**Hand-over note: visit to a college robotics laboratory**

They teach machine vision and grasping, and want a five-finger robot hand on a desk stand that houses its computer. With partner colleges they'll take 40 a year. They pay up to €600 each and supply the computer and camera.

**What it does**
- Right hand, at most 100 mm across the knuckles, so that it handles the same objects as students do.
- Each finger curls at least 80° at the knuckle and moves sideways through 25°. The thumb swings 80° across the palm. The wrist tilts 40° forward and back.
- A finger's shape must follow from the commanded angle, because students compare it with the picture.
- 2.1 N at any fingertip for a short push; a 150 g object held at any wrist angle.
- Open hand to fist in half a second.

**Where it stands**
- Unclamped on a bench, under a shelf at 450 mm. The stand may cover 300 × 300 mm. One person carries it between rooms: 900 g at most, without supplies.
- Dry, dusty rooms up to 35 °C; about 500 grasps on a teaching day.

**What it must take**
- Computer board 100 × 80 × 29 mm, holes at 86 × 58 mm, 20 W, with its own 5 V barrel-plug supply.
- Camera board 25 × 24 mm on a 300 mm ribbon. It must see what the hand grips.
- The benches' 6 V supply, 72 W. Students must not be able to swap the two supplies.

**Repair**
Students will break things. Any motor must be changeable with hand tools and without soldering.

**Our side**
We're a filament-print shop with 220 × 220 mm beds, a bench drill with reamers and a small lathe. Small holes don't print to size. One technician assembles.

**Design reasoning**

**What the laboratory's numbers ask**

The hand has 15 finger hinges, five sideways axes and a wrist: 21 joints on 12 A at 6 V. At 100 mm across four fingers, each gets 25 mm. The hard load cases are:
- a short push of 2.1 N at a straight digit's tip;
- 150 g in the palm with the wrist far forward, which loads the wrist and tries to tip the stand.

**Twenty-one joints, eleven motors**

| Option | At the brief's limits | Result |
|---|---|---|
| Micro servo at every hinge | 28.5 mm along its shaft, in a 25 mm lane; 20 × 1 A + 1.5 A = 21.5 A | Too wide, too much current |
| One tendon, free hinges | 11 servos; the object decides which joint bends first | Shape unknown |
| One tendon, two crossed links per digit | 11 servos, 11.5 A; one angle fixes all three | Chosen |

Ten standard-size servos at 56 g instead of 13 g would add 430 g to an estimated 760 g, so the digits get micro servos (0.23 N m stall, 0.075 N m rated).

**Keeping the tendons out of the wrist**

Tendon servos in a forearm would lighten the hand. But a line 5 mm off the wrist axis moves 3.9 mm over 45°, a fifth of a finger's 20 mm stroke, so every nod would move the fingers. The tendon servos therefore lie in the palm. Each finger has its sideways servo at the knuckle and its tendon servo 45 mm below, tab to tab.

**From spool to fingertip**

- *Spool:* 4.75 mm to the line's centre. The 20 mm stroke takes 243° of the servo's 300°, and 0.4 s at 600°/s. A smaller spool pulls harder but closes more slowly.
- *Pull:* 0.23 N m / 4.75 mm = 48 N, or 41 N after 15 % friction. The 0.5 mm braid is rated at 80 lb (356 N).
- *Index torque:* 41 N × 10.9 mm, less 0.04 N m for the return band, leaves 0.41 N m.
- *Index tip:* the links make all three joints share the work, so the lever is 99 + 0.88 × 52 + 0.92 × 16.5 = 160 mm. That gives 2.55 N at stall, but only 0.66 N at rated torque.
- *Thumb tip:* longer outer segments and 26 % friction give 2.15 N at 13° of curl, but only about 1.9 N at 3°. Its open stop therefore stands at 13°, though the thumb opens less wide. It must move further if a pull test there shows less than 2.1 N, since the friction is a guess.

One elastic band per digit runs from the second link to the tip. It opens all three joints and takes up the play of both links. Its hooks are open, so it changes without drawing a pin.

**Sideways motion and thumb**

The tendon crosses each finger's sideways axis within about 0.3 mm, between two cheeks in the knuckle cap. Gripping then loads that servo with 48 N × 0.3 mm = 0.014 N m; the finger's weight adds less than that, against 0.075 N m rated. The horn turns in a bearing in the inner section, and the knuckle's saddle rides on the palm, so the spline carries mainly torque.

The thumb's carrier stands on its swing servo and turns on a pin in the camera plate. Its tendon passes round that pin, 1.25 mm off axis: 48 N × 1.25 mm = 0.06 N m, inside the rating.

**Wrist and tipping**

At 45° forward the object lies 103 mm ahead of the wrist: 0.15 N m. The hand, estimated at 0.36 kg with its centre 100 mm up, adds 0.25 N m. The total of 0.4 N m reaches the standard-size servo's rating, and the thumb and curled fingers in front of the palm take it a little over; stall is at 1.2 N m. A stronger one of the same size must replace it, rated for the whole moment and drawing at most 12 − 10 = 2 A. That moment has still to be worked out, with the hand weighed and its digits curled, and such a servo has to be found. Its double shaft carries the hand on two ears, each keyed to the palm by a six-sided wedge, so the screws into the palm don't carry the torque.

In that pose the whole product's centre of mass lies (0.36 × 71 + 0.15 × 103) / 0.91 = 45 mm forward, just at the box's front edge. A 2.1 N push at an upright fingertip, 365 mm up, asks for more: 0.77 N m. Feet that run 77 mm straight on from the walls would put the tipping line at about 96 mm, and 0.76 × 9.81 × 0.096 = 0.72 N m doesn't hold that push. At 95 mm, about all that the footprint allows, they would hold it only just: 0.76 × 9.81 × 0.107 = 0.80 N m.

The four feet therefore run out diagonally from the box's corners. The tipping line then lies at least 141 mm out, which gives 0.76 × 9.81 × 0.141 = 1.05 N m. The feet make the stand 294 × 282 mm, larger than the print bed, so they are separate pieces.

**Computer, heat and leads**

The computer lies in the box, under a pyramid with slotted panels and over a floor grille. The camera looks out of the palm. Its ribbon drops about 195 mm to the computer, which leaves about 100 mm for the wrist loop and the run to its socket.

Ten leads across the wrist would be stiff. They end instead on a board in the palm's heel, each in a fused socket. Three parallel trunks feed it: 10 A / 3 = 3.3 A each, through 5 A plugs. The 6 V inlet is a keyed two-pole connector rated at 15 A; no barrel plug fits it.

**Pieces and processes**

There are 33 printed designs. At an assumed €2,000 per mould, tooling would cost €66,000, or €1,650 a hand over one year. Printing needs none. PETG is chosen over PLA, which softens near 60 °C, because the walls stand round a 20 W heat sink.

| Pieces | Material, process | What it asks of the shape |
|---|---|---|
| Box, floor, feet, panels | PETG, printed | Flat faces on the bed |
| Palm | PETG, on its back | Gabled lead channels that need no support |
| Inner sections, pads, camera plate, clamp | PETG, printed | Bearings and pin holes drilled |
| Finger and thumb segments | PETG, on the flat palm face | Layers run along the forks |
| Links | PETG, solid, lying | Layers run from eye to eye |
| Knuckles | PETG, solid, on the side | Layers follow the bend from pad to hinge |
| Wrist ears, thumb carrier and bracket, spools, caps | PETG, printed | Seats for bought horns and discs; no printed splines |
| Thumb's tendon roller | Acetal, turned | One chucking |
| Two junction boards | FR4, two layers | Keyed sockets |

Hinges are 2 mm ground steel pins. Holes are reamed to 1.98 mm where they grip and drilled to 2.05 mm where they turn, or 2.2 mm in the stand's panels. Servos, horns, discs, pins, bands, PTFE liners and connectors are bought.

**Assembly and repair**

1. Pin each digit together from its knuckle or carrier outward, and hook on its band.
2. Push the servo leads down their channels and seat the servos. Screw on the inner sections, then fit spools and tendons.
3. Mount the fingers, camera, thumb and camera plate. Plug the leads into the palm board and clamp it.
4. Build the stand, join the hand to the wrist, and plug in while the pyramid is open. The front and rear panels go on last.

Two screws free a front or rear panel, which folds down on its pins. A palm servo is slower: the fingers and an inner section come off first.

**Check against the brief**

The model below still lacks the stronger wrist servo, and the spread limit has still to be written into the control program. Both must be in before it is released.

| Target | Verdict |
|---|---|
| 100 mm across knuckles | Met with the fingers unspread, about 92 mm over the hinge pins. Missed with them fully spread, about 104 mm, until the control program keeps the outward angles of index and little finger to 22° in all, which is one finger's full spread: that makes 92 + 12 / 2 = 98 mm |
| Knuckle 80°, thumb swing 80°, wrist 40° each way | Met: 90°, 90°, 45° |
| Sideways 25° | Met, 30°; at the ends the neighbouring finger must lean too |
| Shape follows command | Met by the links for how the three angles go together; link play and the tendon's stretch under load to be tested |
| 2.1 N at any tip | Fingers met, 2.55 N at stall. Thumb not yet shown: to be tested at its open stop, where 2.15 N leaves only 2% for more friction, and the stop moved if it falls short |
| Hold 150 g at any wrist angle | To be tested: wrapped in the hand; a fingertip pinch only briefly. Missed for long holds at 45° forward, with the present wrist servo a little over its rating |
| Fist in 0.5 s | 0.4 s at no-load speed; to be tested |
| Under 450 mm; 300 × 300 mm | Met: about 380 mm; 294 × 282 mm |
| Stands unclamped | Tipping met by the estimates above, with 150 g in the hand and under a 2.1 N fingertip push (0.77 N m against 1.05 N m); to be tested. Sliding not shown: that push asks for a friction coefficient of 2.1 / (0.76 × 9.81) = 0.28, and the feet are bare PETG. If they slip on a bench top, they need rubber soles, which the model lacks |
| 900 g | Met by estimate, 760 g; to be weighed |
| 35 °C, dust, 500 grasps a day | To be tested; joints are open, tendons and bands wear. Cooling isn't shown either: there is no fan, so the heat sink and the PETG round it must be measured at 20 W in a 35 °C room |
| Computer and camera fit; camera sees the grip | Fit met as drawn: the 100 mm board between walls 100.6 mm apart, the 25 mm camera in a 25.4 mm recess; 0.3 mm a side at the computer is little for a printed box, so try it on the first one. View to be tested, since an object held close to the palm can cover the lens. Question to the laboratory: is a picture taken before the hand closes enough, or must the camera leave the palm? |
| 6 V, 72 W; no swapped supplies | Met: 11.5 A of 12 A, at most 12 A with the stronger wrist servo; keyed inlet |
| Motor change without soldering | Met, with spares whose leads are already cut and crimped |
| €600 | Not costed: bought parts, printing and the technician's hours must be added up before release; printing without moulds and eleven servos instead of 21 serve it |

The knuckle's 5.2 mm neck is estimated at 10 MPa at stall and needs a load test. So does the 2 mm strip of the camera plate that carries the thumb's pivot. There is no stop button: pulling the 6 V plug stops the motors, and with no brakes the hand may sag. The laboratory has still to say whether that will do, or whether it wants a switch in the 6 V lead.

design.py (build123d, millimetres) builds the pieces and their assembly, and ends with product, the parts list, where each made piece names the folder of its shop programs. Its other words: bodies: what moves as one, the first standing still; joins: how the copies of a body hold; joints: a tree, each at 0 in the pose drawn; stops: copies that meet at the end of a range; loops: pins that close a linkage; couples: gears, screws, belts and cables; springs: their two ends; cables: drawn only; order: each copy with the way it comes from, and how far; show: about six seconds of the product at work; yearly: how many are made in a year; spec: the ratings, loads, sizes and flows of such a product; drives: what moves each axis; tools: tool points with their payload. Part 1 of 3:

FILE: design.py
"""Five-finger tendon hand with eleven bus servos, on a pyramid stand that houses its computer."""
import math
from collections import namedtuple
from functools import cache

from build123d import *


# ---- Pins, screws and fits
PIN = 2  # ISO 2338 ground pins throughout
TIGHT, RUNNING, EASY = 1.98, 2.05, 2.2  # reamed in the member that grips a pin, drilled in the one that turns on it, and in the stand's panels
PLAY, SNUG = 0.3, 0.05  # between printed faces that move past each other, and round a horn in its seat
STEP = 0.1  # a sloping seat of the palm prints in steps, and lies so much low, so that their crests carry
PILOT, PASSAGE, HEAD_ROOM = 1.7, 2.4, 4.8  # holes for the 2.2 mm tapping screws
LINER_D, LINER_BORE, LINER_SEAT, LINER_LENGTH = 2, 1, 1.9, 10  # PTFE tube, which keeps a slack tendon in its open slit
HOOK_W, HOOK_STEM, HOOK_TOE, LUG_THIN = 3.2, 2.3, 2.1, 1.8  # a pad hooks in at one end and is screwed through a thin lug at the other

# ---- Plugs and leads
Connector = namedtuple("Connector", "socket nose head pitch")  # width, depth and length of the socket and of the plug's two ends; pitch of its ways
BUS = Connector((9.9, 4.9, 6), (8.3, 3.5, 4.5), (9.9, 3.9, 3.3), 2.5)  # 5267 socket and 5264 plug
TRUNK = Connector((12.7, 4.4, 9.9), (8.5, 3.2, 7), (9.9, 4.5, 7), 3)  # Micro-Fit 43650 and 43645
SMALL = Connector((7.5, 3.7, 6), (4.9, 2.5, 3.5), (6, 3.4, 1.5), 1.5)  # ZH side-entry socket and plug
HEADER_PITCH, HEADER_PIN, HEADER_BASE, HEADER_HIGH = 2.54, 0.64, 2.5, 8.5  # 0.1 inch pin header
HEADER_WAYS, HEADER_PLUG, HEADER_RIB = 4, 14, 1.2  # its crimp housing; the box's wall leaves the rib no room the wrong way round
LEAD_D, TRUNK_D, LEAD_PINCH = 1.1, 1.3, 0.1  # cores of a servo's flat three-way lead, and of the three 22 AWG trunks that cross the wrist

# ---- Stand
BOX_W, BOX_D, BOX_BOTTOM, BOX_TOP = 104, 92, 2.5, 36
SIDE_WALL, END_WALL, RIM_W, RIM_Z, FLOOR_T = 1.7, 2, 5.8, 28.5, 3
PORT_W, PORT_Z = 91, (10.3, 27.5)  # rear opening for the computer's sockets
CARD_SLOT, BLANK = ((0, 12), (14.5, 19)), ((-25, -13), (18, 25))  # x and z on the front wall
WALL_SEAM = (0.8, 0.4)  # width and depth of the seam at each end of that wall
VENTS, VENT_PITCH, VENT_W, VENT_LEAN, VENT_Z = 6, 11.2, 6.5, 5, (9.5, 23)
GRILLE_RINGS, GRILLE_RIB = ((6, 6), (14, 10), (22, 14), (30, 18)), 2  # inner radius and openings of each ring
FOOT_REACH, FOOT_LAP, FOOT_T, FOOT_HIGH, FOOT_TOE = 95, 5, 4.2, 29.5, 4  # a foot reaches so far from its corner in x and in y
FOOT_SOLE, FOOT_WEB, FOOT_TONGUE, SOLE_SHORT = 3.5, 20, 25, 6
FOOT_SCREW, TENON = (-19, 16), ((-4.6, -2.2), (12.1, 22))  # from the box's corner
APEX_Z, FRONT_Y, SIDE_X = 125, (45.4, 13.4), (51.5, 26.2)  # the pyramid's outer faces at its foot and top
PANEL_T, KNUCKLE_T, PIN_DEPTH, SEAM = 3, 4.8, 2.5, (-1.9, 1.2)  # how far short of the knuckles' axis the front and the side panels end
OPEN_SEAM, PANEL_FOOT, PANEL_HALF = 1.1, 37.4, (45.5, 39.5)  # the same for the front panels below the knuckles; the lower edges, and where their corners are clipped
TAB_Z, TAB_LONG, TAB_END, FRONT_TAB = 33.4, 11, 2.3, 31.5  # the front and rear panels fold open on two pinned tabs each
RISER_Y, RISER_PIN_Z, RISER_X, RISER_TOP, RISER_R = 25, 39, 45.6, 42.5, 2.5  # two round lugs on each side wall, to which its panel is pinned
CORNER_KNUCKLES = (0.8, 7.5, 18, 24.5)  # along each sloping edge from the top: front, side and front panel in turn
PANEL_SCREW, CATCH_X, CATCH_W, CATCH_SEAT = (8.5, 107), (20.2, 24.5), 4.8, 2.2  # y, z of the screw that draws a side panel onto a catch behind the front or rear one
TAB_PIN_OUT = 14  # a pin begins so far outside the middle of its tab or lug; its bore runs on, so that a drift drives it through
SLOTS, SLOT_PITCH, SLOT_W, SLOT_X, SLOT_Z = 4, 14.4, 6, (-30.2, -17.4), (56.5, 96)
SLOT_MARGIN = 14  # the last slot ends this far from the panel's edge
LEAD_GAP = 2.4  # between the wrist servo and the front and rear panels
LEAD_GRIP, GRIP_Z = (40, 0.8, 4), 120  # foam tape on the front panel, as squeezed over the ribbon and one layer of leads
SERVO_SCREWS, SERVO_SEAT = ((-7, 115), (7, 115), (0, 109.5)), 2  # y, z; wall under their heads
SPARE_HOLES = ((-4.3, 121), (4.3, 121))
BOARD_W, BOARD_H, BOARD_T, BOARD_HOLES, BOARD_UP, STANDOFF = 36, 56, 1.6, (30, 50), 36, 4  # both small boards
COMPUTER, COMPUTER_HOLES, COMPUTER_AT = (100, 80), (86, 58), (0, 3, 9.6)  # 4 GB AI development kit
COMPUTER_HOLES_Y, TAILS = -7, 2  # its sockets' pins stand so far out of the underside
JACK_AT, JACK = (-41, BOX_D / 2, 23), (10.2, 5.2, 9.5)  # keyed XT30 inlet for 6 V, which no barrel plug fits
HEADER, HEADER_ROWS, RIBBON_SOCKET = (-47, -7), 20, (44, -8)  # on the computer
DATA_PLUG = (HEADER[0] - HEADER_PITCH / 2, HEADER[1] + (HEADER_ROWS / 2 - 3) * HEADER_PITCH)  # on pins 4 to 10: 5 V, ground, transmit, receive
RIM_GAP = HEADER_WAYS * HEADER_PITCH + 1.2  # the rim is cut back to the wall over that plug
INTERFACE_HEADER, INTERFACE_SOCKETS = (15.2, -5), ((-6, 19.5), (6, 19.5))
TRUNK_SOCKETS, SOCKETS = [(6, y) for y in (19, 9.5, 0)], [(x, -9.5) for x in (6.5, -4.6)]  # middle pins on the bus board: the trunks; the wrist and the interface board
SOCKET_OFF, TERMINAL = 0.65, (-6, -22)
TERMINAL_MOUTH, SUPPLY_BEND = (-8, 4), 11  # its mouths face the board's lower edge: where the leads begin to bend, and their height over the board; mean radius of that bend

# ---- Wrist
WRIST_Z, WRIST_LEAN, WRIST_SWING = 137, 7, 45
BIG_SERVO, BIG_AXIS = (40, 20, 40), 10  # standard-size double-shaft bus servo; its shaft lies 10 under its top
DISC_D, DISC_T, DISC_X, DISC_PCD = 20, 3, 26.5, 14  # servo disc: 25-tooth spline, four M3 on 14 mm
BIG_SPLINE, DISC_WEB, STUB_X = (25, 5.9, 5.4), 1.5, 25.1  # the idler's stub ends 0.1 beyond its disc's web, so that the disc turns freely
EAR_SEAT, EAR_NECK, EAR_BLEND, EAR_SCREW_X, EAR_SCREWS_Z = 31.5, 32.5, 3, 35.7, (26.8, 32.3)
EAR_ROOM = ((12, 0), (12, 30), (11.2, 33.2), (8.6, 38.3), (4.4, 41.3))  # half width and height of the palm's recess round an ear
KEY_Z, KEY_HALF, KEY_HIGH, KEY_TAPER, KEY_TIGHT = (24.3, 35), (4, 8), 2.2, 10, 0.03  # a six-sided wedge on the palm takes the wrist's torque; the screws only draw the ear onto it
EAR_ROWS = ((-9.5, 28, 3), (-7, 29.8, 7), (-3, 32.4, 9.8), (3, 35.4, 11), (10, 37.4, 11.6), (18, 38.5, 12), (26, 38.7, 12), (33, 37.6, 11.4),
            (38, 35.4, 9), (41, 33, 5.5))  # z, outer x, half width

# ---- Micro servo, 23.2 x 12.1 x 25.3 with a 20-tooth spline; z runs along its shaft from the underside
SERVO_X, SERVO_W, SERVO_DECK, SERVO_TOP, SERVO_TIP = (-6, 17.2), 12.1, 21.3, 25.3, 28.5
TAB_X, TAB_LEVEL, TAB_HOLES = (-10.5, 21.7), (16.5, 18.1), (-8.4, 19.6)
TURRET_D, IDLER_D, IDLER_X, SPLINE = 11.8, 5.5, 6.5, (20, 3.9, 3.5)
GEAR_D, GEAR_LEVEL = 9.6, (22.3, 24.3)  # the output's gear, which the turret's lid holds in; its teeth are left undrawn
HORN_LEVEL, HUB_D, ARM_T, HORN_ARMS, HORN_EYE = (25.6, 29.6), 7, 1.4, (3.4, 11.2), 4.4  # the servo's own moulded horn, its arms cut off beyond their first hole
EYE_D, EYE_SLOT, EYE_ROUND = 1, 1.4, 0.5  # that hole; the spool's slot under it, and the radius of the edges that the tendon passes there
HORN_SCREW, HORN_WEB = (2, 5, 4.5, 0.8), 1  # thread, length and flat head of its screw; what that clamps of a knuckle
SPOOL_R, SPOOL_D, GROOVE, TENDON_D = 4.75, 11.4, (26.2, 27, 28), 0.5  # levels of the groove's floor and of the top of its sloping flank
WELL_D = SPOOL_D + TENDON_D  # the gap round the rim is half the tendon's thickness, so that a slack turn stays in the groove
LEAD_ROOT, LEAD_NOTCH = (1.2, (2.4, 3.6)), (1.6, 4.1)  # the fixed lead leaves the case's end between these levels; its notch runs up to each pocket's mouth
CRUSH_X, CRUSH_Y, CRUSH_R, CRUSH_TIGHT = (-3, 14), 3.8, 1, 0.1  # ribs in a pocket's sides and ends, each so much into the case
CRUSH_LEVELS = (3, 7, 11, 15)  # they grip between the middle two, and taper away to the others
TAB_PILOT, NUT, NUT_LEVEL = 5.6, (4, 1.6), 12.5  # depth of a tab screw's hole; ISO 4032 M2 nut under the swing servo's near tab
STALL, RATED, SERVO_SPEED = 0.23, 0.075, 600  # N m and degrees a second at 6 V
FINGERTIP_FORCE = 2.1

# ---- Palm, in the hand's frame: origin on the wrist axis, z toward the fingers, y out of the back
Ray = namedtuple("Ray", "at fan pitch roll yaw heel")  # yaw axis; its lean and twist; yaw range; drift of its rib at the heel
RAYS = {"index": Ray((31, 0, 103.2), 6.7, 0, 4, (-8, 22), (2.1, -1.5)),  # the twists keep the fingers and their pin bosses apart all the way into a fist
        "middle": Ray((9.5, 0, 111), 1, 0, 2, (-15, 15), (-0.6, -1)),
        "ring": Ray((-13, -2, 106.3), -3.2, 4, 0.5, (-15, 15), (1.3, -4.5)),
        "little": Ray((-33.5, -12.5, 93), -9, 7, 1, (-22, 8), (0.1, 2))}
HEEL_Z, TROUGH, HEAD_R = 24, 8.3, 12.3
CUFF_X, CUFF_Y, CUFF_Z = 33.6, 21, 31  # the smooth band in which the ribs end
SERVO_FLOOR, SPOOL_S = 13, -45  # in a ray: the servos' undersides, and the spool below the yaw axis
PARTING, GROOVE_Y, OVER_Y = SERVO_FLOOR - SERVO_DECK, SERVO_FLOOR - sum(GROOVE[:2]) / 2, -19.2  # the tendon runs straight from its groove through the yaw axis, over the horn screw
POCKET_PLAY, LEAD_WAY, LEAD_FLOOR = 0.2, (10.8, 5.5), 16.5  # the channel under the servos takes a lead with its plug on
RIB_Y, RIB_END, RIB_R, RIB_DOME = 12, -95, (10.2, 10.9), (0, 20.5)  # a rib's axis and lower end; its radius there and under the dome; the dome's span
VALLEYS = (((12, 24), ((18.5, 30), (17.6, 70), (16.5, 100), (15.6, 109))), ((-6, 4), ((19.5, 30), (17.6, 70), (16.5, 90), (14.3, 108))),
           ((-26, -14), ((17.4, 30), (13.7, 54), (10.6, 70), (8.2, 80))))  # x, and y, z of a floor one bead wide between two ribs
NUB_R, NUB_TOP, NUB_ROUND, COWL_Y, COWL_S = 5.5, 25.5, 3.5, 11.7, 7.5
FACET, STUD = ((TROUGH, COWL_S + 0.5), (12, -5)), (-3.5, 0.8, 2.8)  # x, z of the bevel on the index rib's shoulder; y, z and diameter of the ring beside it
TOE, TOE_R = (5, 2.2), (12.25, 15.35)  # width and length of a knuckle's toe, and the arc in the cowl that holds it down
THUMB_WINCH = (19.5, 39.8)  # x, z of the thumb's spool
LANES = {"index": 20.4, "middle": 6.5, "ring": -6.8, "little": -20.4}  # x of each channel's mouth
HEEL_ARCH = (23.8, 26.2)  # half width and top of the arch in the heel
HUB_X, HUB_Y, HUB_Z, HUB_T = HEEL_ARCH[0] - PLAY, (-8, 9), 27.3, 1  # the palm board, on which the ten servo leads end, lies in a bay over that arch
BAY_ROOF, BAY_LEDGE, BAY_BEVEL = 32.3, (-9.2, -2.8), 2.6  # the board is screwed against the ledge; the bevel keeps a wall behind the valleys
HUB_PITCH, HUB_ROW = 9.1, 5.5  # between its sockets, and y of their middles
HUB_SOCKETS = {("little", "curl"): (-2, 1, 1), ("ring", "curl"): (-1, 1, 1), ("middle", "yaw"): (0, 1, 1), ("middle", "curl"): (1, 1, 1), ("index", "curl"): (2, 1, 1),
               ("little", "yaw"): (-2, -1, 1), ("ring", "yaw"): (-1, -1, 1), ("index", "yaw"): (1, -1, 1), ("thumb", "curl"): (2, -1, 1),
               ("thumb", "yaw"): (0, -1, -1)}  # column, side of the board, and the way of y that its mouth faces
TRUNKS_X, TRUNK_PAD_Y, TRUNK_PITCH, TRUNK_ROOM = (15, 5, -5), -6.1, 2, (5.6, 1.4)  # the trunks are soldered in from below; room for their joints
CLAMP_Y, CLAMP_T, CLAMP_SCREWS = (HUB_Y[0], -2), 4, ((-10, -5.1), (10, -5.1))  # the bar that pinches the trunks against the board, and the board against its ledge
RIBBON, RIBBON_Y, RIBBON_GRIP_Z = (16, 0.3), -19.8, (28, 33)  # the camera's ribbon runs straight down a recess in the large section, behind the thumb bracket
COVER_Y, BEARING_Y, BEARING_R, PAD_ROOM = -21, -14.9, 8.7, 9.8
EDGE_BOSS_AT, EDGE_BOSS = (28, COVER_Y, 65), (19, 6)  # the round boss at the large section's edge, behind the thumb; its diameter and depth
SLIT, LINER_FROM = 1, 10.5  # the tendon is laid into its slit from the face; the liner begins so far below the yaw axis
COVER_WAY, DOWEL_OUT = (0.35, -9, -0.3), 8  # the large section lifts off along its dowel, between the leans of its rays
COVER_SCREW_S, HEEL_SCREW_S, HEEL_SCREW, COVER_DOWEL = SPOOL_S + TAB_HOLES[1], -61, (-10.5, 46.3), (-5, 41)
LENS_AT, LENS_D, CAMERA, CAMERA_Y, CAMERA_DROP = (9.7, 90), 8.6, (25, 24), -20, 2.5
CAMERA_SOCKET = (20.8, 5.5, 2.4)  # on the lower edge of its back
PLATE_Y, PLATE_DOWEL, PLATE_SCREWS = -26.5, (-15.5, 85), ((-4.6, 76.8), (27, 73))  # the screws are sunk in two recessed legs
PLATE = ((-20, 87.5), (-20.3, 80), (-16, 75.5), (-8.5, 75.5), (-3, 80), (35, 80.5), (35.8, 85), (34, 89.3), (10.2, 101.5))
PLATE_LEGS = (((22.5, 81), (23, 71.2), (27, 69.3), (32.4, 70.6), (32.6, 81)), ((-9, 83), (-9, 73.7), (-1.2, 73.7), (-1.2, 83)))
THENAR_BAR = ((-16, 73.4), (-5, 73.4), (-2.5, 60), (-2.5, 41.5), (-12.5, 41.5), (-16, 55))
THENAR, THENAR_Y = ((-3.5, 73), (-16.8, 55.5), (-17.6, 49.5), (-15.4, 43), (-10, 41), (-2, 41.5), (-2, 58)), (-27, -29.4)
THENAR_HOOK, THENAR_SCREW = (-13, 73), (-9.6, 38.3)  # the pad comes off from the front, and bares the ring finger's spool
HEEL_PAD = ((-5.4, -12.5), (5.4, -12.5), (4.2, -50), (7.4, -60), (7, -67), (1, -70.5), (-8, -69), (-11.8, -61))  # in the little finger's ray
HEEL_PAD_Y = (-20, -24.5)
HEEL_HOOK, PAD_LUG = (-3, -16.3), (-4.9, -16, -67.4)  # this pad is screwed from the heel, and covers the little finger's spool

# ---- Knuckle and digits. In a segment z runs from its hinge to the next, and y out of the back
KNUCKLE_RISE, PAD, PAD_UP, PAD_Y, TONGUE_W, TONGUE_NECK, TONGUE_TOP = 20, (17.6, 21), 2, (-17.6, -22), 7.6, 6.4, 18
CAP_T, CAP_SUNK, SPIGOT_D, THROAT, THROAT_S, THROAT_R = 1.6, 0.6, 9, 0.8, 1.2, 8  # two round cheeks behind the cap keep the tendon within 0.3 of the yaw axis
CHEEK, CHANNEL, LOBE_TAPER, BOSS_D = 5.1, 3.3, 15, 4.6  # half widths of a joint's tongue and of the open channel
FORK = CHEEK + PLAY
EYE_R, LINK_W, LINK_H = 2.2, (4, 3), 2.8
BAND, BAND_MODULUS, BAND_THINS = (1.5, 1), 2, 0.9  # section of a polyurethane band, its shear modulus, and the share of its sizes that is left as it lies stretched
POST, POST_LEAN, TIP_POST, TIP_BAR = (2.6, 2), 30, (4.1, -1.2), (0.8, 3.4)  # the band's two open hooks; y, z of its end in the tip, and y of the bar that carries that hook
BRIDGE = ((-10.5, 17.8), (-14, 15.4), (-19, 14.5))  # y, z of the knuckle's top: 5.2 deep over the saddle, 10 MPa at stall
GUIDE, GUIDE_SLOT = (-19.3, 11), 1.6  # the steel pin over which the tendon turns into the finger
NUB_ARCH = (13, 1, 1.3)  # width, middle and depth of the arch in a first segment's back
Digit = namedtuple("Digit", "lengths widths backs palm flat full lobe forks pins tie anchors cranks pose travel stops band post loss")
# lengths of the segments; widths and depths of the back at the three hinges and the tip; depth and half width of the palm face; fullness of the section;
# radius of a fork's cheek; lengths of the forks; hinge and link pins; y, z of the tendon's pin; radius and angle of the links' two anchors and two cranks;
# the angles as drawn; travel of the first hinge; angles at which the backs meet; the band's relaxed diameter and its end along the tip link; the tendon's loss by friction
FINGER = Digit((49, 35.5, 27.5), (20, 20, 18.8, 17.6), (11.3, 10.8, 10.3, 8.8), 9.4, 5.8, 2.4, 7, (23.5, 12.5, 11.5), (24, 18), (-2.6, 14),
               ((4.6, 37), (4.6, 37)), ((5.1, 45), (6.2, 47)), (1, 11, 4), (-1, 90), (-1, -1, -7), 13, 3.2, 0.15)
LITTLE = Digit((43, 31.5, 24.5), (17, 16.4, 15.8, 14.6), (10, 9.4, 9, 7.6), 7.8, 5.6, 3, 6.2, (23.5, 10.5, 10), (20, 16), (-2.6, 14),
               ((4.6, 37), (4.6, 37)), ((5.1, 45), (6, 45)), (1, 11, 4), (-1, 90), (-1, 1, -4), 13, 3.2, 0.15)
THUMB = Digit((45.5, 39, 38), (21, 19.8, 19.2, 18.4), (11.2, 9.7, 9.7, 7.8), 9.2, 5.8, 2.4, 7, (17.5, 11, 11), (24, 20), (-5.8, 14.5),
              ((5.2, 37), (5.2, 34)), ((5.1, 45), (5.2, 50)), (13, 32, 10), (13, 63), (13, 14, -6), 15, 6.5, 0.26)
DIGITS = {"index": FINGER, "middle": FINGER, "ring": FINGER, "little": LITTLE, "thumb": THUMB}
TIP_ROWS = ((0.62, 1, 1), (0.74, 0.96, 0.95), (0.84, 0.84, 0.8), (0.92, 0.65, 0.6), (0.975, 0.4, 0.36), (1, 0.12, 0.11))  # share of the length, width and depth
TIP_APEX = 0.36  # the tip's end lies toward the nail, as a share of the back's depth

# ---- Thumb base
CARRIER_AT, CARRIER_D, CARRIER_TOP, THUMB_OUT, THUMB_Z = (15.3, -38), 22, 75.5, 7.5, 57.5
CARRIER_LIP = 2.8  # the shoulders' lower lip ends blunt, so far from the axis
STOP_BACK, STOP_ROOM = 4.3, TURRET_D + 0.5  # the thumb's open stop reaches back beside the servo's turret to so far from the axis; width of the room for that turret
STOP_RIB = (7.2, 44)  # radius and angle at which the two ribs end that carry the stop into the tongue's cheeks
THUMB_SWING, SWING_RANGE = 71, (-90, 0)  # from straight out of the palm
SWING_SERVO_Z, SWING_SERVO_TURN = 25, 45
REBATE_X, REBATE_Y, REBATE_Z = (19.5, 23.5), -18.3, (33.7, 42, 63)  # in the large section's edge: the swing servo's far tab lies in it and lifts out along it
TENDON_SLOT, LUG_T = (70.6, 73.5), 4
PIVOT_LONG, PIVOT_HEAD = 20, (3.5, 0.8)  # the pivot pin's head lies on the lug, so that it can't sink, and is prised up to free the thumb
ROLLER_AT, ROLLER, ROLLER_PIN_X = (19.8, -17.3, 69), (6.6, 5, 2.6), 25.6  # rim, root and width of the roller over which the thumb's tendon leaves the palm
ROLLER_GROOVE = (0.7, 1.6)  # its groove's floor and mouth
THUMB_GUIDE = (-4.8, 70.5)  # y, z of the steel pin over which the tendon leaves the carrier
BRACKET_SCREWS, BRACKET_LUGS = ((-1.7, 32), (28.5, 30)), (((-5, 4), 38), ((25, 31.2), 35.5))  # x and top of two lugs: the bracket comes off from the front
BRACKET_Z, FIN_Z = 27, (28.5, 38)
BRACKET_WALL, BRACKET_BACK = 1.85, ((3, COVER_Y), (3, -40), (14, -40), (21, -30), (21, COVER_Y))
FIN = ((14, -46), (18.5, -48.5), (19.8, -58.8), (20.5, -59.5), (21.4, -59.5), (22, -58.8), (25, -47), (28, -36))

CUT, HERE, UPRIGHT = Mode.SUBTRACT, Location(), (Align.CENTER, Align.CENTER, Align.MIN)
X, Y, Z = Vector(1, 0, 0), Vector(0, 1, 0), Vector(0, 0, 1)
Bore = namedtuple("Bore", "at along d depth")


# ---- Frames
def spot(frame, x=0, y=0, z=0):
    return (frame * Pos(x, y, z)).position


def way(frame, v):
    return spot(frame, *v) - frame.position


def facing(at, z, x=None):
    return Plane(origin=at, z_dir=z, x_dir=x).location


def polar(r, degrees):
    """y, z of a point that lies so many degrees from a segment's axis toward its back."""
    return r * math.sin(math.radians(degrees)), r * math.cos(math.radians(degrees))


def flexed(point, degrees):
    c, s = math.cos(math.radians(degrees)), math.sin(math.radians(degrees))
    return point[0] * c - point[1] * s, point[0] * s + point[1] * c


HAND = Pos(0, 0, WRIST_Z) * Rot(WRIST_LEAN, 0, 0)
RAY = {name: Pos(*r.at) * Rot(0, r.fan, 0) * Rot(r.pitch, 0, 0) * Rot(0, 0, r.roll) for name, r in RAYS.items()}
YAW_SERVO, CURL_SERVO = facing((0, SERVO_FLOOR, 0), -Y, -Z), facing((0, SERVO_FLOOR, SPOOL_S), -Y, Z)
THUMB_SERVO = facing((THUMB_WINCH[0], SERVO_FLOOR, THUMB_WINCH[1]), -Y, -X)
SWING_SERVO = Pos(*CARRIER_AT, SWING_SERVO_Z) * Rot(0, 0, SWING_SERVO_TURN)
CARRIER = Pos(*CARRIER_AT, 0) * Rot(0, 0, THUMB_SWING)
TO_SPOOL = Vector(SPOOL_R, GROOVE_Y - OVER_Y, SPOOL_S)
TENDON_RUN = facing((0, OVER_Y, 0), TO_SPOOL, Y.cross(TO_SPOOL))  # in a ray, from the yaw axis down to the spool
THUMB_ROOT = facing((0, -THUMB_OUT, THUMB_Z), -Y, -X)
FRONT = facing((0, -FRONT_Y[0], BOX_TOP), (0, BOX_TOP - APEX_Z, FRONT_Y[0] - FRONT_Y[1]), X)
SIDE = facing((SIDE_X[0], 0, BOX_TOP), (APEX_Z - BOX_TOP, 0, SIDE_X[0] - SIDE_X[1]), Y)
HALF_TURN = (HERE, Rot(0, 0, 180))
CORNERS = [Pos(sx * BOX_W / 2, sy * BOX_D / 2) * Rot(0, 0, 90 * k) for k, (sx, sy) in enumerate(((1, -1), (1, 1), (-1, 1), (-1, -1)))]
BOARD = facing((0, BOARD_UP, -PANEL_T - STANDOFF), -Z, -X)  # on a side panel
INLET = facing(JACK_AT, Y, -X)


def grid(size, x=0, y=0):
    return [(x + i * size[0] / 2, y + j * size[1] / 2) for i in (-1, 1) for j in (-1, 1)]


def both(half):
    return -half, half


# ---- Features, added to the part that is being built
def block(x, y, z, at=HERE, mode=Mode.ADD):
    (x0, x1), (y0, y1), (z0, z1) = sorted(x), sorted(y), sorted(z)
    with Locations(at * Pos(x0, y0, z0)):
        Box(x1 - x0, y1 - y0, z1 - z0, align=Align.MIN, mode=mode)


def rod(start, along, d, length, at=HERE, mode=Mode.ADD):
    with Locations(at * facing(start, along)):
        Cylinder(d / 2, length, align=(Align.CENTER, Align.CENTER, Align.MIN), mode=mode)


def outline(points, radius=0):
    with BuildSketch() as sketch:
        with BuildLine():
            Polyline(*points, close=True)
        make_face()
        if radius:
            fillet(sketch.vertices(), radius)
    return sketch.sketch


def rounded_box(width, height, radius):
    with BuildSketch() as sketch:
        RectangleRounded(width, height, radius)
    return sketch.sketch


def prism(sketch, axis, span, at=HERE, mode=Mode.ADD):
    """A sketch in y, z (along "x"), x, z (along "y") or x, y (along "z"), extruded over a span of that axis."""
    low, high = sorted(span)
    plane = {"x": Plane.YZ.offset(low), "y": Plane.XZ.offset(-high), "z": Plane.XY.offset(low)}[axis]
    place = at * plane.location
    extrude([place * face for face in sketch.faces()], amount=high - low, dir=way(place, Z), mode=mode)


def drill(bores):
    for bore in bores:
        rod(*bore, mode=CUT)


def bore_in(frame, at, along, d, depth):
    return Bore(spot(frame, *at), way(frame, along), d, depth)


def across(y, z, d, half):
    """A pin's hole through both cheeks, drilled in line."""
    return [Bore(Vector(-half, y, z), X, d, 2 * half)]


def lead_in(bores, size=0.3, through=True):
    for bore in bores:
        for mouth, inward in ((bore.at, bore.along), (bore.at + bore.along * bore.depth, -bore.along))[:1 + through]:
            with Locations(facing(mouth, inward)):
                Cone(bore.d / 2 + size, bore.d / 2 - size, 2 * size, align=(Align.CENTER, Align.CENTER, Align.MIN), mode=CUT)


def funnel(x, y, z, at, size=0.4):
    """A lead-in round the mouth of a rectangular pocket that opens toward +z."""
    rims = [Pos(sum(x) / 2, sum(y) / 2, level) * Face.make_rect(x[1] - x[0] + 2 * grow, y[1] - y[0] + 2 * grow) for level, grow in ((z - 1.5 * size, 0), (z, size), (z + 20, size))]
    loft([at * rim for rim in rims], ruled=True, mode=CUT)


def oval(z, half_width, low, high, full=2.0, x=0, y=0):
    """A closed section at height z: a superellipse that reaches `low` toward -y and `high` toward +y."""
    power = lambda v: math.copysign(abs(v) ** (2 / full), v) if abs(v) > 1e-9 else 0
    turns = [math.radians(a - 90) for q in range(4) for a in (90 * q, 90 * q + 14, 90 * q + 34, 90 * q + 56, 90 * q + 76)]
    points = [Vector(x + half_width * power(math.cos(t)), y + (high if math.sin(t) > 0 else low) * power(math.sin(t)), z) for t in turns]
    run = [0]
    for a, b in zip(turns, turns[1:] + turns[:1]):
        run.append(run[-1] + math.hypot(power(math.cos(b)) - power(math.cos(a)), power(math.sin(b)) - power(math.sin(a))))
    return Face(Wire([Edge.make_spline(points, periodic=True, parameters=run)]))


def serration(teeth, outer, root, play=0):
    return [polar((root if k % 2 else outer) / 2 + play, 180 * k / teeth) for k in range(2 * teeth)]


def keyed(width, depth, corner=1):
    """A connector's section: two of its corners are cut off, so that it mates one way round only."""
    w, d = width / 2, depth / 2
    return outline([(-w, -d), (w, -d), (w, d - corner), (w - corner, d), (corner - w, d), (-w, d - corner)])


def horn_outline(play=0):
    with BuildSketch() as sketch:
        Circle(HUB_D / 2 + play)
        SlotOverall(HORN_ARMS[1] + 2 * play, HORN_ARMS[0] + 2 * play, rotation=90)
    return sketch.sketch


def horn_seat(servo, mouth):
    """A pocket for a horn's hub and arms, with a lead-in at the level of its mouth."""
    prism(horn_outline(SNUG), "z", (mouth, HORN_LEVEL[1]), servo, CUT)
    loft([servo * Pos(0, 0, mouth + up) * horn_outline(SNUG + PLAY - up).face() for up in (0, PLAY)], ruled=True, mode=CUT)


def hook(at):
    """On a pad's back, toe toward +z."""
    prism(outline([(0, -HOOK_STEM), (0, 0), (2, 0), (2, HOOK_TOE - 0.6), (2.5, HOOK_TOE), (3.7, HOOK_TOE), (3.7, -HOOK_STEM)]), "x", both(HOOK_W / 2), at)


def hook_seat(at):
    wide = both(HOOK_W / 2 + PLAY)
    block(wide, (0, 4.1), (-HOOK_STEM - HOOK_TOE - 0.5, PLAY), at, CUT)
    block(wide, (1.8, 4.1), (0, HOOK_TOE + 0.5), at, CUT)


# ---- Digits: three forked segments that two crossed links couple, so that one tendon curls them all
def link_ends(digit, k, first, second):
    """y, z of link k's anchor and crank pin in the segment that it runs through, at the angles of that segment's two hinges."""
    anchor = flexed(polar(*digit.anchors[k]), -first)
    crank = flexed(polar(digit.cranks[k][0], -digit.cranks[k][1]), second)
    return anchor, (crank[0], crank[1] + digit.lengths[k])


def link_length(digit, k):
    return math.dist(*link_ends(digit, k, *digit.pose[k:k + 2]))


@cache
def curl(digit, first):
    """The three hinge angles that go with the first one."""
    angles = [first]
    for k in (0, 1):
        low, high = -25, 125
        for _ in range(40):
            middle = (low + high) / 2
            low, high = (middle, high) if math.dist(*link_ends(digit, k, angles[k], middle)) > link_length(digit, k) else (low, middle)
        angles.append(low)
    return angles


def fork_radius(digit):
    return digit.anchors[0][0] + EYE_R + PLAY


def section(digit, z, width, back, wide=1, deep=1, y=0):
    belly = digit.palm / (1 - (2 * digit.flat / digit.widths[1]) ** digit.full) ** (1 / digit.full)
    return oval(z, width / 2 * wide, (belly + y) * deep if deep < 1 else belly, (back - y) * deep if deep < 1 else back, digit.full, y=y * (deep < 1))


def skin(digit, k):
    """The outer body of segment k, with its flat palm face."""
    length, (w0, w1), (b0, b1) = digit.lengths[k], digit.widths[k:k + 2], digit.backs[k:k + 2]
    if k < 2:
        rows = [section(digit, -digit.lobe - 1, w0, b0), section(digit, length / 2, (w0 + w1) / 2 - 0.2, (b0 + b1) / 2), section(digit, length + 9, w1, b1)]
    else:
        start, dome = -digit.lobe - 1, TIP_ROWS[0][0] * length
        rows = [section(digit, start + (dome - start) * t, w0 + (w1 - w0) * t * t, b0 + (b1 - b0) * t * t) for t in (0, 0.25, 0.5, 0.7, 0.86)]
        rows += [section(digit, share * length, w1, b1, wide, deep, TIP_APEX * b1) for share, wide, deep in TIP_ROWS]
    loft(rows)
    block(both(20), (-20, -digit.palm), (-20, 80), mode=CUT)


def fork(digit, k):
    """The near end of a segment: two round cheeks with raised pin bosses, and a pocket for the tongue before it."""
    touch = polar(digit.lobe, 270 - LOBE_TAPER)
    run = polar(25, -LOBE_TAPER)
    with BuildSketch() as waste:
        add(outline([(20, PLAY), (20, -20), (-20, -20), (-20, touch[1] + run[1]), (touch[0] + run[0], touch[1] + run[1]), touch, (0, PLAY)]))
        Circle(digit.lobe, mode=CUT)
    prism(waste.sketch, "x", both(20), mode=CUT)
    with BuildSketch() as pocket:
        add(outline([(-20, -20), (-20, digit.forks[k]), (1, digit.forks[k]), polar(fork_radius(digit) - 0.2, 52), (fork_radius(digit) - 1, 0), (10, -20)]))
        Circle(fork_radius(digit))
    prism(pocket.sketch, "x", both(FORK), mode=CUT)
    y, z = second_pin(digit, k)
    for side in (-X, X):
        rod(side * (FORK + 1), side, BOSS_D, digit.pins[0] / 2 - FORK - 1)
        if k or digit is THUMB:
            rod(side * (FORK + 0.5) + Vector(0, y, z), side, BOSS_D - 0.7, second_half(digit, k) - FORK - 0.5)


def second_pin(digit, k):
    return polar(digit.cranks[k - 1][0], -digit.cranks[k - 1][1]) if k else digit.tie


def second_half(digit, k):
    return max(digit.widths[k] / 2 + 0.25, digit.pins[1] / 2 + 0.2)


def tongue_profile(digit, k):
    """The lug round hinge k and round the link's anchor behind it."""
    radius, angle = digit.anchors[min(k, 1)]
    anchor, root = polar(radius, angle), polar(radius, 120 - digit.stops[k])
    with BuildSketch() as lug:
        Circle((digit.cranks[k - 1][0] if k else 5.2) - PIN / 2 - 0.35)
        add(outline([(0, 0), anchor, root]))
        for end in ((0, 0), root):
            SlotCenterPoint(((end[0] + anchor[0]) / 2, (end[1] + anchor[1]) / 2), anchor, 2 * EYE_R - 0.02 * (end == root))
    return lug.sketch


def shoulder_profile(digit, k):
    """What the next segment's cheeks sweep out beside the tongue of hinge k."""
    radius, most = digit.lobe + 0.45, curl(digit, digit.travel[1])[k] + 1
    touch, run = flexed(polar(radius, 270 - LOBE_TAPER), most), flexed(polar(1, -LOBE_TAPER), most)
    reach = (digit.palm + 0.45 - radius * math.cos(math.radians(LOBE_TAPER))) / math.sin(math.radians(LOBE_TAPER))
    bend, on = (touch[0] + run[0] * reach, touch[1] + run[1] * reach), flexed((0, 25), most)
    with BuildSketch() as waste:
        add(outline([touch, bend, (bend[0] + on[0], bend[1] + on[1]), (-40, 30), (20, 30), *stop_face(digit, k)]))
        Circle(radius)
    return waste.sketch


def stop_face(digit, k):
    return [flexed((y, PLAY), digit.stops[k]) for y in (20, 0)]


def tongue(digit, k, at):
    """The far end of a segment: mitred shoulders, and a tongue with a hooked way for the next segment's crank pin."""
    for side in (-1, 1):
        prism(shoulder_profile(digit, k), "x", (side * CHEEK, side * 20), at, CUT)
    radius, angle = digit.cranks[k - 1]
    with BuildSketch() as waste:
        add(outline([(-20, -14), (-radius - 2, -2), (-1, -1), *stop_face(digit, k)[::-1], (20, 30), (-20, 30)]))
        sweep_to = angle + curl(digit, digit.travel[1])[k] + 1
        SlotArc(Edge.make_three_point_arc(*(polar(radius - 0.3, -a) for a in (60, 80, sweep_to))), 3.3)
        add(tongue_profile(digit, k), mode=CUT)
    prism(waste.sketch, "x", both(CHEEK), at, CUT)


def segment_bores(digit, k):
    bores = across(0, 0, TIGHT, digit.pins[0] / 2) + across(*second_pin(digit, k), TIGHT, second_half(digit, k))
    if k < 2:
        bores += across(0, digit.lengths[k], RUNNING, CHEEK)
    if k == 0:
        y, z = polar(*digit.anchors[1])
        bores += across(y, z + digit.lengths[0], TIGHT, CHEEK)
    return bores


def band_post(y, z, pull):
    """An open hook that stands on y and leans away from the band, whose end lies at z and pulls toward +z (1) or -z (-1)."""
    (width, long), (high, thick) = POST, (size * BAND_THINS for size in BAND)
    with BuildSketch(facing((0, y - 0.4, z + pull * (thick / 2 + long / 2 + 0.7)), Y, X)) as foot:
        RectangleRounded(width, long, long / 2 - 0.1)
    lean = math.radians(POST_LEAN)
    extrude(foot.sketch, amount=(high + 1.2) / math.cos(lean), dir=(0, math.cos(lean), -pull * math.sin(lean)))


def segment(digit, k):
    with BuildPart() as part:
        skin(digit, k)
        fork(digit, k)
        if k < 2:
            tongue(digit, k + 1, Pos(0, 0, digit.lengths[k]))
            block(both(CHANNEL), (-20, fork_radius(digit) + 0.1), (-10, 80), mode=CUT)
        else:  # a bar reaches back over the hinge pin, so that the band is hooked on from behind with the digit curled
            low, high = TIP_BAR
            prism(Pos(0, (low + high) / 2) * rounded_box(POST[0] + 0.2, high - low, 0.5), "z", (TIP_POST[1] - POST[1] - 1.3, digit.forks[k]))
            band_post(high, TIP_POST[1], -1)
        if k == 0 and digit is not THUMB:
            width, middle, deep = NUB_ARCH
            rod((0, digit.backs[0] - deep, middle), Y, width, 5, mode=CUT)
        drill(segment_bores(digit, k))
        lead_in(segment_bores(digit, k), 0.2)
    return part.part


def link_bores(digit, k):
    return [bore for z in (0, link_length(digit, k)) for bore in across(0, z, RUNNING, CHANNEL - PLAY)]


def link(digit, k):
    """A coupling link: two eyes that the channel guides, and a waist. The first one is a wishbone, the second carries a hook for the band."""
    length, wide = link_length(digit, k), CHANNEL - PLAY
    with BuildPart() as part:
        with BuildSketch(Plane.YZ):
            with Locations((0, 0), (0, length)):
                Circle(EYE_R)
            Rectangle(LINK_H, length, align=(Align.CENTER, Align.MIN))
        extrude(amount=wide, both=True)
        edge = [(wide, -3), (wide, EYE_R), (LINK_W[k] / 2, EYE_R + 1.5), (LINK_W[k] / 2, length * (0.3 if k else 0.48)), (wide, length * 0.66), (wide, length + 3)]
        prism(outline(edge + [(-x, z) for x, z in edge[::-1]]), "y", both(3), mode=Mode.INTERSECT)
        if k == 0:
            prism(Pos(0, length) * rounded_bar(2, length * 0.66), "y", both(3), mode=CUT)
        else:
            band_post(LINK_H / 2, digit.post, 1)
        drill(link_bores(digit, k))
        lead_in(link_bores(digit, k), 0.2)
    return part.part


def band_ends(digit, first):
    """y, z of the band's ends in the middle segment. It spans the last of the coupled hinges, so it opens all three and takes up the play of both links."""
    _, second, third = curl(digit, first)
    anchor, crank = link_ends(digit, 1, second, third)
    on_link = flexed(((LINK_H + BAND[0] * BAND_THINS) / 2, digit.post), math.degrees(math.atan2(anchor[0] - crank[0], crank[1] - anchor[1])))
    on_tip = flexed(TIP_POST, third)
    return (anchor[0] + on_link[0], anchor[1] + on_link[1]), (on_tip[0], on_tip[1] + digit.lengths[1])


def band(digit):
    length, (high, thick) = math.dist(*band_ends(digit, digit.pose[0])), (size * BAND_THINS for size in BAND)
    with BuildPart() as part:
        with BuildSketch(Plane.XZ):
            with Locations((0, length / 2)):
                RectangleRounded(POST[0] + 2 * thick, length + thick, POST[1] / 2 + thick)
                RectangleRounded(POST[0], length - thick, POST[1] / 2, mode=CUT)
        extrude(amount=high / 2, both=True)
    return part.part


def make_finger_base(): return segment(FINGER, 0)
def make_finger_middle(): return segment(FINGER, 1)
def make_finger_tip(): return segment(FINGER, 2)
def make_finger_base_link(): return link(FINGER, 0)
def make_finger_tip_link(): return link(FINGER, 1)
def make_little_base(): return segment(LITTLE, 0)
def make_little_middle(): return segment(LITTLE, 1)
def make_little_tip(): return segment(LITTLE, 2)
def make_little_base_link(): return link(LITTLE, 0)
def make_little_tip_link(): return link(LITTLE, 1)
def make_thumb_base(): return segment(THUMB, 0)
def make_thumb_middle(): return segment(THUMB, 1)
def make_thumb_tip(): return segment(THUMB, 2)
def make_thumb_base_link(): return link(THUMB, 0)
def make_thumb_tip_link(): return link(THUMB, 1)


# ---- Knuckle: screwed on the yaw servo's horn; under load that bears in the inner section, the saddle on the palm's round head and the toe in its cowl
CAP = (PAD[0] - 2.4, PAD[1] - 2.4)


def root_bores(digit, at):
    return [bore_in(at, *b) for b in across(0, 0, RUNNING, CHEEK) + across(*polar(*digit.anchors[0]), TIGHT, CHEEK)]


def knuckle_bores():
    return root_bores(FINGER, Pos(0, 0, KNUCKLE_RISE)) + across(*GUIDE, TIGHT, CHEEK + 1)


def make_knuckle():
    hinge, (back, front), (y, z) = Pos(0, 0, KNUCKLE_RISE), PAD_Y, GUIDE
    boss, step, saddle = SERVO_FLOOR - HORN_LEVEL[1] + ARM_T, SERVO_FLOOR - TAB_LEVEL[1] - 0.5, HEAD_R + PLAY
    stop = [(y, z + KNUCKLE_RISE) for y, z in (flexed((y, PLAY), FINGER.stops[0]) for y in (FINGER.backs[0], 0))]
    with BuildPart() as part:
        prism(outline([(front, 3), (stop[0][0], 3), *stop, (-3.6, KNUCKLE_RISE - 1), *BRIDGE, (front, z - 0.7)]), "x", both(CHEEK))
        prism(tongue_profile(FINGER, 0), "x", both(CHEEK), hinge)
        block(both(CHANNEL), (-12, fork_radius(FINGER)), (BRIDGE[0][1] - KNUCKLE_RISE, 10), hinge, CUT)
        block(both(TOE[0] / 2), (10, COWL_Y + TOE[1]), (10, TOE_R[1] - 0.45))
        rod((0, front, TONGUE_TOP - TONGUE_W / 2), Y, TONGUE_W, back + 1 - front)
        block(both(TONGUE_NECK / 2), (back + 1, front), (PAD[1] / 2 - PAD_UP, TONGUE_TOP - TONGUE_W / 2))
        with BuildSketch():
            add(outline([(0, boss), (BEARING_R + 0.5, boss), (BEARING_R + 0.5, step), (saddle - 0.7, step), (saddle, step + 0.7), (saddle, 20), (0, 20)]))
        revolve(axis=Axis.Y, mode=CUT)
        prism(outline([(boss, 0), (boss, BEARING_R - 0.3), (step, BEARING_R - 0.3), (step, HEAD_R - 0.9), (step + 0.7, HEAD_R - 0.2), (20, HEAD_R - 0.2), (20, 0)]), "x", both(FORK), mode=CUT)  # the saddles end in blunt edges
        with BuildSketch(Plane.XZ.offset(-back)):
            with Locations((0, PAD_UP)):
                Ellipse(PAD[0] / 2, PAD[1] / 2)
        extrude(amount=back - front)
        rod((0, back, 0), Y, HORN_ARMS[1] + 3, boss - back)
        with BuildSketch(Plane.XZ.offset(-front)):
            with Locations((0, PAD_UP)):
                Ellipse(CAP[0] / 2 + 0.15, CAP[1] / 2 + 0.15)
        extrude(amount=-CAP_SUNK, mode=CUT)
        horn_seat(YAW_SERVO, HORN_LEVEL[1] - ARM_T)
        rod((0, back, 0), -Y, SPIGOT_D + 0.2, 8, mode=CUT)
        rod((0, back, 0), Y, 2.2, 2, mode=CUT)
        prism(outline([(0, 1), (-9, -12), (9, -12)]), "y", (back, OVER_Y - 0.8), mode=CUT)  # the tendon fans out under the rim as the finger yaws
        prism(outline([(front, 0), (y + 0.7, 0), (y + 0.7, z), (-13, 16.4), (-13, 19), (y + 0.9, 19), (front + 1, z + 2), (front + 1, z), (front, z)]), "x", both(GUIDE_SLOT / 2), mode=CUT)
        drill(knuckle_bores())
        lead_in(root_bores(FINGER, hinge) + across(*GUIDE, TIGHT, CHEEK), 0.2)
    return part.part


def rounded_bar(width, height):
    with BuildSketch() as sketch:
        SlotOverall(height, width, rotation=90)
    return sketch.sketch


def make_knuckle_cap():
    """Origin on the yaw axis, in the cap's face; y runs toward the wrist."""
    with BuildPart() as part:
        with BuildSketch():
            with Locations((0, -PAD_UP)):
                Ellipse(CAP[0] / 2, CAP[1] / 2)
        extrude(amount=CAP_T)
        chamfer(part.faces().sort_by(Axis.Z)[0].edges(), 0.5)
        for side in (-1, 1):
            with BuildSketch(Plane.XY.offset(CAP_T)) as cheek:
                with Locations((side * (THROAT / 2 + THROAT_R), -THROAT_S)):
                    Circle(THROAT_R)
                Circle(SPIGOT_D / 2, mode=Mode.INTERSECT)
                fillet(cheek.vertices().filter_by(lambda v: abs(v.X) < SPIGOT_D / 3), 0.6)
            extrude(amount=PAD_Y[0] - HORN_SCREW[3] - 0.2 - PAD_Y[1] - CAP_SUNK)
    return part.part


def spool_bores():
    return [Bore(Vector(0, 0, HORN_LEVEL[1]), -Z, HUB_D + 2 * SNUG, HORN_LEVEL[1] - HORN_LEVEL[0])]


def make_spool():
    """A drum round the horn's hub, keyed by its arms. The tendon is knotted on an arm, drops through its hole and the slot under it, and takes one dead turn."""
    (low, high), root, rim = HORN_LEVEL, SPOOL_R - TENDON_D / 2, SPOOL_D / 2
    half, slot = HORN_ARMS[0] / 2 + SNUG, EYE_SLOT / 2
    with BuildPart() as notch:
        with BuildSketch(Plane.XY.offset(GROOVE[0])) as plan:
            Rectangle(2 * slot, 2 * root)
            with Locations((0, root + 1), (0, -root - 1)):
                Rectangle(2 * half, 2.4)
            fillet(plan.vertices().filter_by(lambda v: abs(v.X) < slot + SNUG), EYE_ROUND)
        extrude(amount=high - GROOVE[0])
        with BuildSketch(Plane.XZ) as drum:
            add(outline([(0, low), (root, low), (root, GROOVE[1]), (0, GROOVE[1])]))
            fillet(drum.vertices().group_by(Axis.Y)[-1].sort_by(Axis.X)[-1], EYE_ROUND)
        revolve(axis=Axis.Z, mode=CUT)
    with BuildPart() as part:
        with BuildSketch(Plane.XZ):
            add(outline([(0, low), (rim, low), (rim, GROOVE[0]), (root, GROOVE[0]), (root, GROOVE[1]), (rim, GROOVE[2]), (rim, high), (0, high)]))
        revolve(axis=Axis.Z)
        block(both(half), both(rim), (high - ARM_T, high), mode=CUT)
        add(notch.part, mode=CUT)
        drill(spool_bores())
        lead_in([bore._replace(at=Vector(0, 0, high - ARM_T)) for bore in spool_bores()], 0.2, through=False)
    return part.part

def make_roller():
    (rim, root, width), (floor, mouth) = ROLLER, ROLLER_GROOVE
    half = [(RUNNING / 2, 0), (rim / 2, 0), (rim / 2, (width - mouth) / 2), (root / 2, (width - floor) / 2)]
    return turned(half + [(r, width - z) for r, z in half[::-1]])


# ---- Thumb carrier: stands on servo 9's horn and turns on a pin at its top, round which the tendon runs
def carrier_bores():
    return root_bores(THUMB, THUMB_ROOT) + across(*THUMB_GUIDE, TIGHT, CHEEK) + [Bore(Vector(0, 0, CARRIER_TOP), -Z, RUNNING, CARRIER_TOP - SWING_SERVO_Z - HORN_LEVEL[1])]


def make_thumb_carrier():
    servo, radius = Pos(0, 0, SWING_SERVO_Z), CARRIER_D / 2
    bottom = SWING_SERVO_Z + HORN_LEVEL[0]
    with BuildPart() as part:
        rod((0, 0, bottom), Z, CARRIER_D, CARRIER_TOP - bottom)
        prism(shoulder_profile(THUMB, 0), "x", both(20), THUMB_ROOT, CUT)
        block(both(20), (-CARRIER_LIP, -20), (bottom, THUMB_Z), mode=CUT)
        low, deep, behind = THUMB_Z - bottom, THUMB_Z - SWING_SERVO_Z - SERVO_DECK - 0.7, STOP_BACK - THUMB_OUT
        top, brow = THUMB_Z - CARRIER_TOP, PIN - THUMB_GUIDE[0] - THUMB_OUT
        prism(outline([(low, -8), (low, behind), (deep, behind), flexed((deep, PLAY), THUMB.stops[0]), stop_face(THUMB, 0)[1], (-3.8, 0), (-7, -3), (-10.5, brow), (top, brow), (top, -8)]), "x", both(CHEEK), THUMB_ROOT)
        prism(Pos(STOP_ROOM / 2, 0) * Rot(0, 0, 90) * rounded_bar(STOP_ROOM, 2 * STOP_ROOM), "z", (SERVO_DECK, HORN_LEVEL[0]), servo, CUT)  # the stop stands clear of the servo's turret and idler gear
        prism(tongue_profile(THUMB, 0), "x", both(CHEEK), THUMB_ROOT)
        for side in (-1, 1):
            prism(outline([(0, 0), flexed((fork_radius(THUMB) - PLAY, PLAY), THUMB.stops[0]), polar(*STOP_RIB)]), "x", (side * CHANNEL, side * CHEEK), THUMB_ROOT)
        prism(outline([(low - 0.6, 0), (2, 0), (2, -2.2), (-7, -2.2), (-7, 10), (low - 0.6, 10)]), "x", both(CHANNEL), THUMB_ROOT, CUT)
        horn_seat(servo, HORN_LEVEL[0])
        rod((0, 0, HORN_LEVEL[1]), Z, HORN_SCREW[2] + 0.5, HORN_SCREW[3] + 0.4, servo, CUT)
        fan = [polar(radius + 4, a) for a in (88, 70, 40, 10, -20, -40)]
        prism(outline([*fan, (-2.2, 0), (-2.2, -radius), (1.4, -radius), (1.4, -0.6)]), "z", TENDON_SLOT, mode=CUT)
        drill(carrier_bores())
        lead_in(carrier_bores()[:-1], 0.2)
        lead_in(carrier_bores()[-1:], through=False)
    return part.part


def bracket_bores():
    return [tab_bore(SWING_SERVO)]


def make_thumb_bracket():
    """The servo drops in from above, its lead in an open notch. The near tab's screw stands at the edge of that notch, so it takes a nut, which slides in from the front."""
    top = SWING_SERVO_Z + TAB_LEVEL[0]
    with BuildPart() as part:
        near, far, side = TAB_X[0] - 0.5, TAB_X[1] + 0.5, SERVO_W / 2 + BRACKET_WALL
        prism(outline([(near, 1.5 - side), (near + 1.5, -side), (11, -side), (11, side), (near, side)]), "z", (BRACKET_Z - SWING_SERVO_Z, TAB_LEVEL[0]), SWING_SERVO)
        prism(outline([(0, -2.6), (far, -2.6), (far, side + 4), (0, side + 4)], 1.5), "z", (9, TAB_LEVEL[0]), SWING_SERVO)
        prism(outline(BRACKET_BACK), "z", (BRACKET_Z, top))
        with BuildSketch(Plane.XY.offset(FIN_Z[0])):
            with BuildLine():
                Polyline(FIN[-1], *FIN[:-2])
                ThreePointArc(*FIN[-3:])
            make_face()
        extrude(amount=FIN_Z[1] - FIN_Z[0])
        for (span, high), (x, z) in zip(BRACKET_LUGS, BRACKET_SCREWS):
            block(span, (COVER_Y, COVER_Y - LUG_THIN), (BRACKET_Z, high))
            rod((x, COVER_Y, z), -Y, PASSAGE, LUG_THIN, mode=CUT)
            block(both(HEAD_ROOM / 2), (-LUG_THIN, -30), (-10, HEAD_ROOM / 2), Pos(x, COVER_Y, z), CUT)
        block((0, REBATE_X[0] + PLAY), (COVER_Y, 0), (0, 60), mode=CUT)
        block((0, 40), (REBATE_Y - PLAY, 0), (0, 60), mode=CUT)
        servo_pocket(SWING_SERVO, TAB_LEVEL[0])
        prism(Pos(TAB_HOLES[0] + EASY / 2, 0) * Rot(0, 0, 90) * rounded_bar(EASY, 2 * EASY), "z", (NUT_LEVEL - NUT[1], TAB_LEVEL[0]), SWING_SERVO, CUT)
        block((near - 1, 0), both(NUT[0] / 2 + SNUG), (NUT_LEVEL - PLAY, NUT_LEVEL + NUT[1]), SWING_SERVO, CUT)
        drill(bracket_bores())
    return part.part


# ---- Palm: four ribs, each with a yaw servo at its head and a tendon servo below
def servo_pocket(servo, mouth=SERVO_DECK, low=0):
    """A seat for a micro servo's case and tabs, with a lead-in at the level of its mouth and a notch for its lead."""
    wide, case, tabs = both(SERVO_W / 2 + POCKET_PLAY), (SERVO_X[0] - POCKET_PLAY, SERVO_X[1] + POCKET_PLAY), (TAB_X[0] - PLAY, TAB_X[1] + 0.9)
    block(case, wide, (-POCKET_PLAY, 45), servo, CUT)
    block(tabs, wide, (TAB_LEVEL[0] - low, 45), servo, CUT)
    block((case[0] - LEAD_NOTCH[0], 0), both(LEAD_NOTCH[1] / 2), (-POCKET_PLAY, TAB_LEVEL[1]), servo, CUT)
    funnel(tabs if mouth > TAB_LEVEL[0] else case, wide, mouth, servo)


def crush_ribs(servo):
    """Six ribs that the case flattens on its way in, so that it can neither shift nor turn about its tab screw."""
    foot, low, high, top = CRUSH_LEVELS
    rib, out = turned([(0, foot), (CRUSH_R / 2, foot), (CRUSH_R, low), (CRUSH_R, high), (CRUSH_R / 2, top), (0, top)]), CRUSH_R - CRUSH_TIGHT
    for at in (*((x, y) for x in CRUSH_X for y in both(SERVO_W / 2 + out)), (SERVO_X[0] - out, CRUSH_Y), (SERVO_X[1] + out, CRUSH_Y)):
        add(servo * Pos(*at) * rib)


def tab_bore(servo):
    """For the screw through a servo's far tab."""
    return bore_in(servo, (TAB_HOLES[1], 0, TAB_LEVEL[0]), -Z, PILOT, TAB_PILOT)


def ray_body(ray):
    """One rib with its domed cowl, the trough for its servos and the round head that its knuckle rides on."""
    with BuildPart() as part:
        with BuildSketch(Plane.XZ) as profile:
            with BuildLine():
                Polyline((NUB_R, RIB_DOME[1]), (NUB_R, NUB_TOP), (0, NUB_TOP), (0, RIB_END), (RIB_R[0], RIB_END), (RIB_R[1], RIB_DOME[0]))
                SagittaArc((RIB_R[1], RIB_DOME[0]), (NUB_R, RIB_DOME[1]), -1.9)
            make_face()
            fillet(profile.vertices().group_by(Axis.Y)[-1].sort_by(Axis.X)[-1], NUB_ROUND)
        rib = revolve(axis=Axis.Z, mode=Mode.PRIVATE)
        add(facing((0, RIB_Y, 0), -Vector(*ray.heel, RIB_END), Y.cross(Vector(*ray.heel, RIB_END)).cross(Vector(*ray.heel, RIB_END))) * rib)
        block(both(20), (-20, COWL_Y), (COWL_S, 40), mode=CUT)
        block(both(TROUGH), (PARTING, 11), (RIB_END + 2, 3))
        with BuildSketch(Plane.XZ.offset(-COWL_Y - 1)):
            Circle(HEAD_R)
            Rectangle(2 * TROUGH - 0.4, 2 * HEAD_R + 2, align=(Align.CENTER, Align.MIN), mode=Mode.INTERSECT)
        extrude(amount=COWL_Y + 1 - (SERVO_FLOOR - TAB_LEVEL[0]))
        reach = math.degrees(math.asin(TOE[0] / 2 / HEAD_R))
        with BuildSketch(Plane.XZ.offset(-COWL_Y)):
            SlotArc(Edge.make_three_point_arc(*(polar(sum(TOE_R) / 2, a) for a in (ray.yaw[0] - reach, 0, ray.yaw[1] + reach))), TOE_R[1] - TOE_R[0])
        extrude(amount=-TOE[1] - PLAY, mode=CUT)
    return part.part


def on_palm(name, x, s, y=0):
    point = spot(RAY[name], x, y, s)
    return point.X, point.Z


def cover_screws():
    """The seats of the screws that hold the two inner sections. Four pass through a tendon servo's upper tab."""
    seats = {name: RAY[name] * facing((0, -11, COVER_SCREW_S), -Y) for name in RAYS}
    seats["heel"] = facing((HEEL_SCREW[0], -15.5, HEEL_SCREW[1]), -Y)
    seats["little heel"] = RAY["little"] * facing((0, -15.5, HEEL_SCREW_S), -Y)
    return seats


SCREWED = {**{name: RAY[name] * YAW_SERVO for name in RAYS}, "thumb": THUMB_SERVO}  # the palm's servos that no cover screw passes through
COVER_PIN = facing((COVER_DOWEL[0], PARTING, COVER_DOWEL[1]), -Vector(COVER_WAY))


def palm_bores():
    bores = [bore_in(seat, (0, 0, -7.5 if name in RAYS else -5), -Z, PILOT, 7 if name in RAYS else 9) for name, seat in cover_screws().items()]
    bores.append(bore_in(COVER_PIN, (0, 0, -0.1), Z, TIGHT, 24 - DOWEL_OUT + 0.6))
    for turn in HALF_TURN:
        bores += [bore_in(turn, (EAR_SEAT + KEY_HIGH, 0, z), -X, PILOT, 8.1) for z in EAR_SCREWS_Z]
    return bores + [tab_bore(servo) for servo in SCREWED.values()] + [Bore(Vector(x, y, HUB_Z + HUB_T), Z, PILOT, TAB_PILOT) for x, y in CLAMP_SCREWS]


def lead_way(x=0):
    """Section of the channel under the servos. Its gable prints without support."""
    half, floor, eaves = LEAD_WAY[0] / 2, LEAD_FLOOR, LEAD_FLOOR - LEAD_WAY[1]
    return outline([(x - half, floor), (x - half, eaves), (x, eaves - half), (x + half, eaves), (x + half, floor)])


def hub_bay():
    """Open toward the wrist. Its slopes print without support."""
    (front, back), ledge, low = BAY_LEDGE, HUB_Z + HUB_T, HEEL_Z - 1
    prism(outline([(LEAD_FLOOR, low), (LEAD_FLOOR, BAY_ROOF - BAY_BEVEL), (LEAD_FLOOR - BAY_BEVEL, BAY_ROOF), (back + BAY_ROOF - ledge, BAY_ROOF), (back, ledge), (front, ledge),
                   (front - ledge + low, low)]), "x", both(HEEL_ARCH[0]), mode=CUT)
    for x in TRUNKS_X:
        block(both(TRUNK_ROOM[0] / 2), (-5, TRUNK_ROOM[1] - PLAY), (0, TRUNK_ROOM[1]), Pos(x, TRUNK_PAD_Y, ledge), CUT)


def ear_key(at, less=0, mode=Mode.ADD):
    """The wedge on each side of the palm, or the pocket for it in an ear."""
    (low, top), (flat, point), faces = KEY_Z, KEY_HALF, []
    for up, narrower in ((0, less), (KEY_HIGH, less + KEY_HIGH * math.tan(math.radians(KEY_TAPER)))):
        with BuildSketch() as key:
            add(outline([(-flat, low), (flat, low), (point, (low + top) / 2), (flat, top), (-flat, top), (-point, (low + top) / 2)]))
            if narrower:
                offset(amount=-narrower, kind=Kind.INTERSECTION)
        faces.append(at * Plane.YZ.offset(EAR_SEAT + up).location * key.face())
    loft(faces, ruled=True, mode=mode)
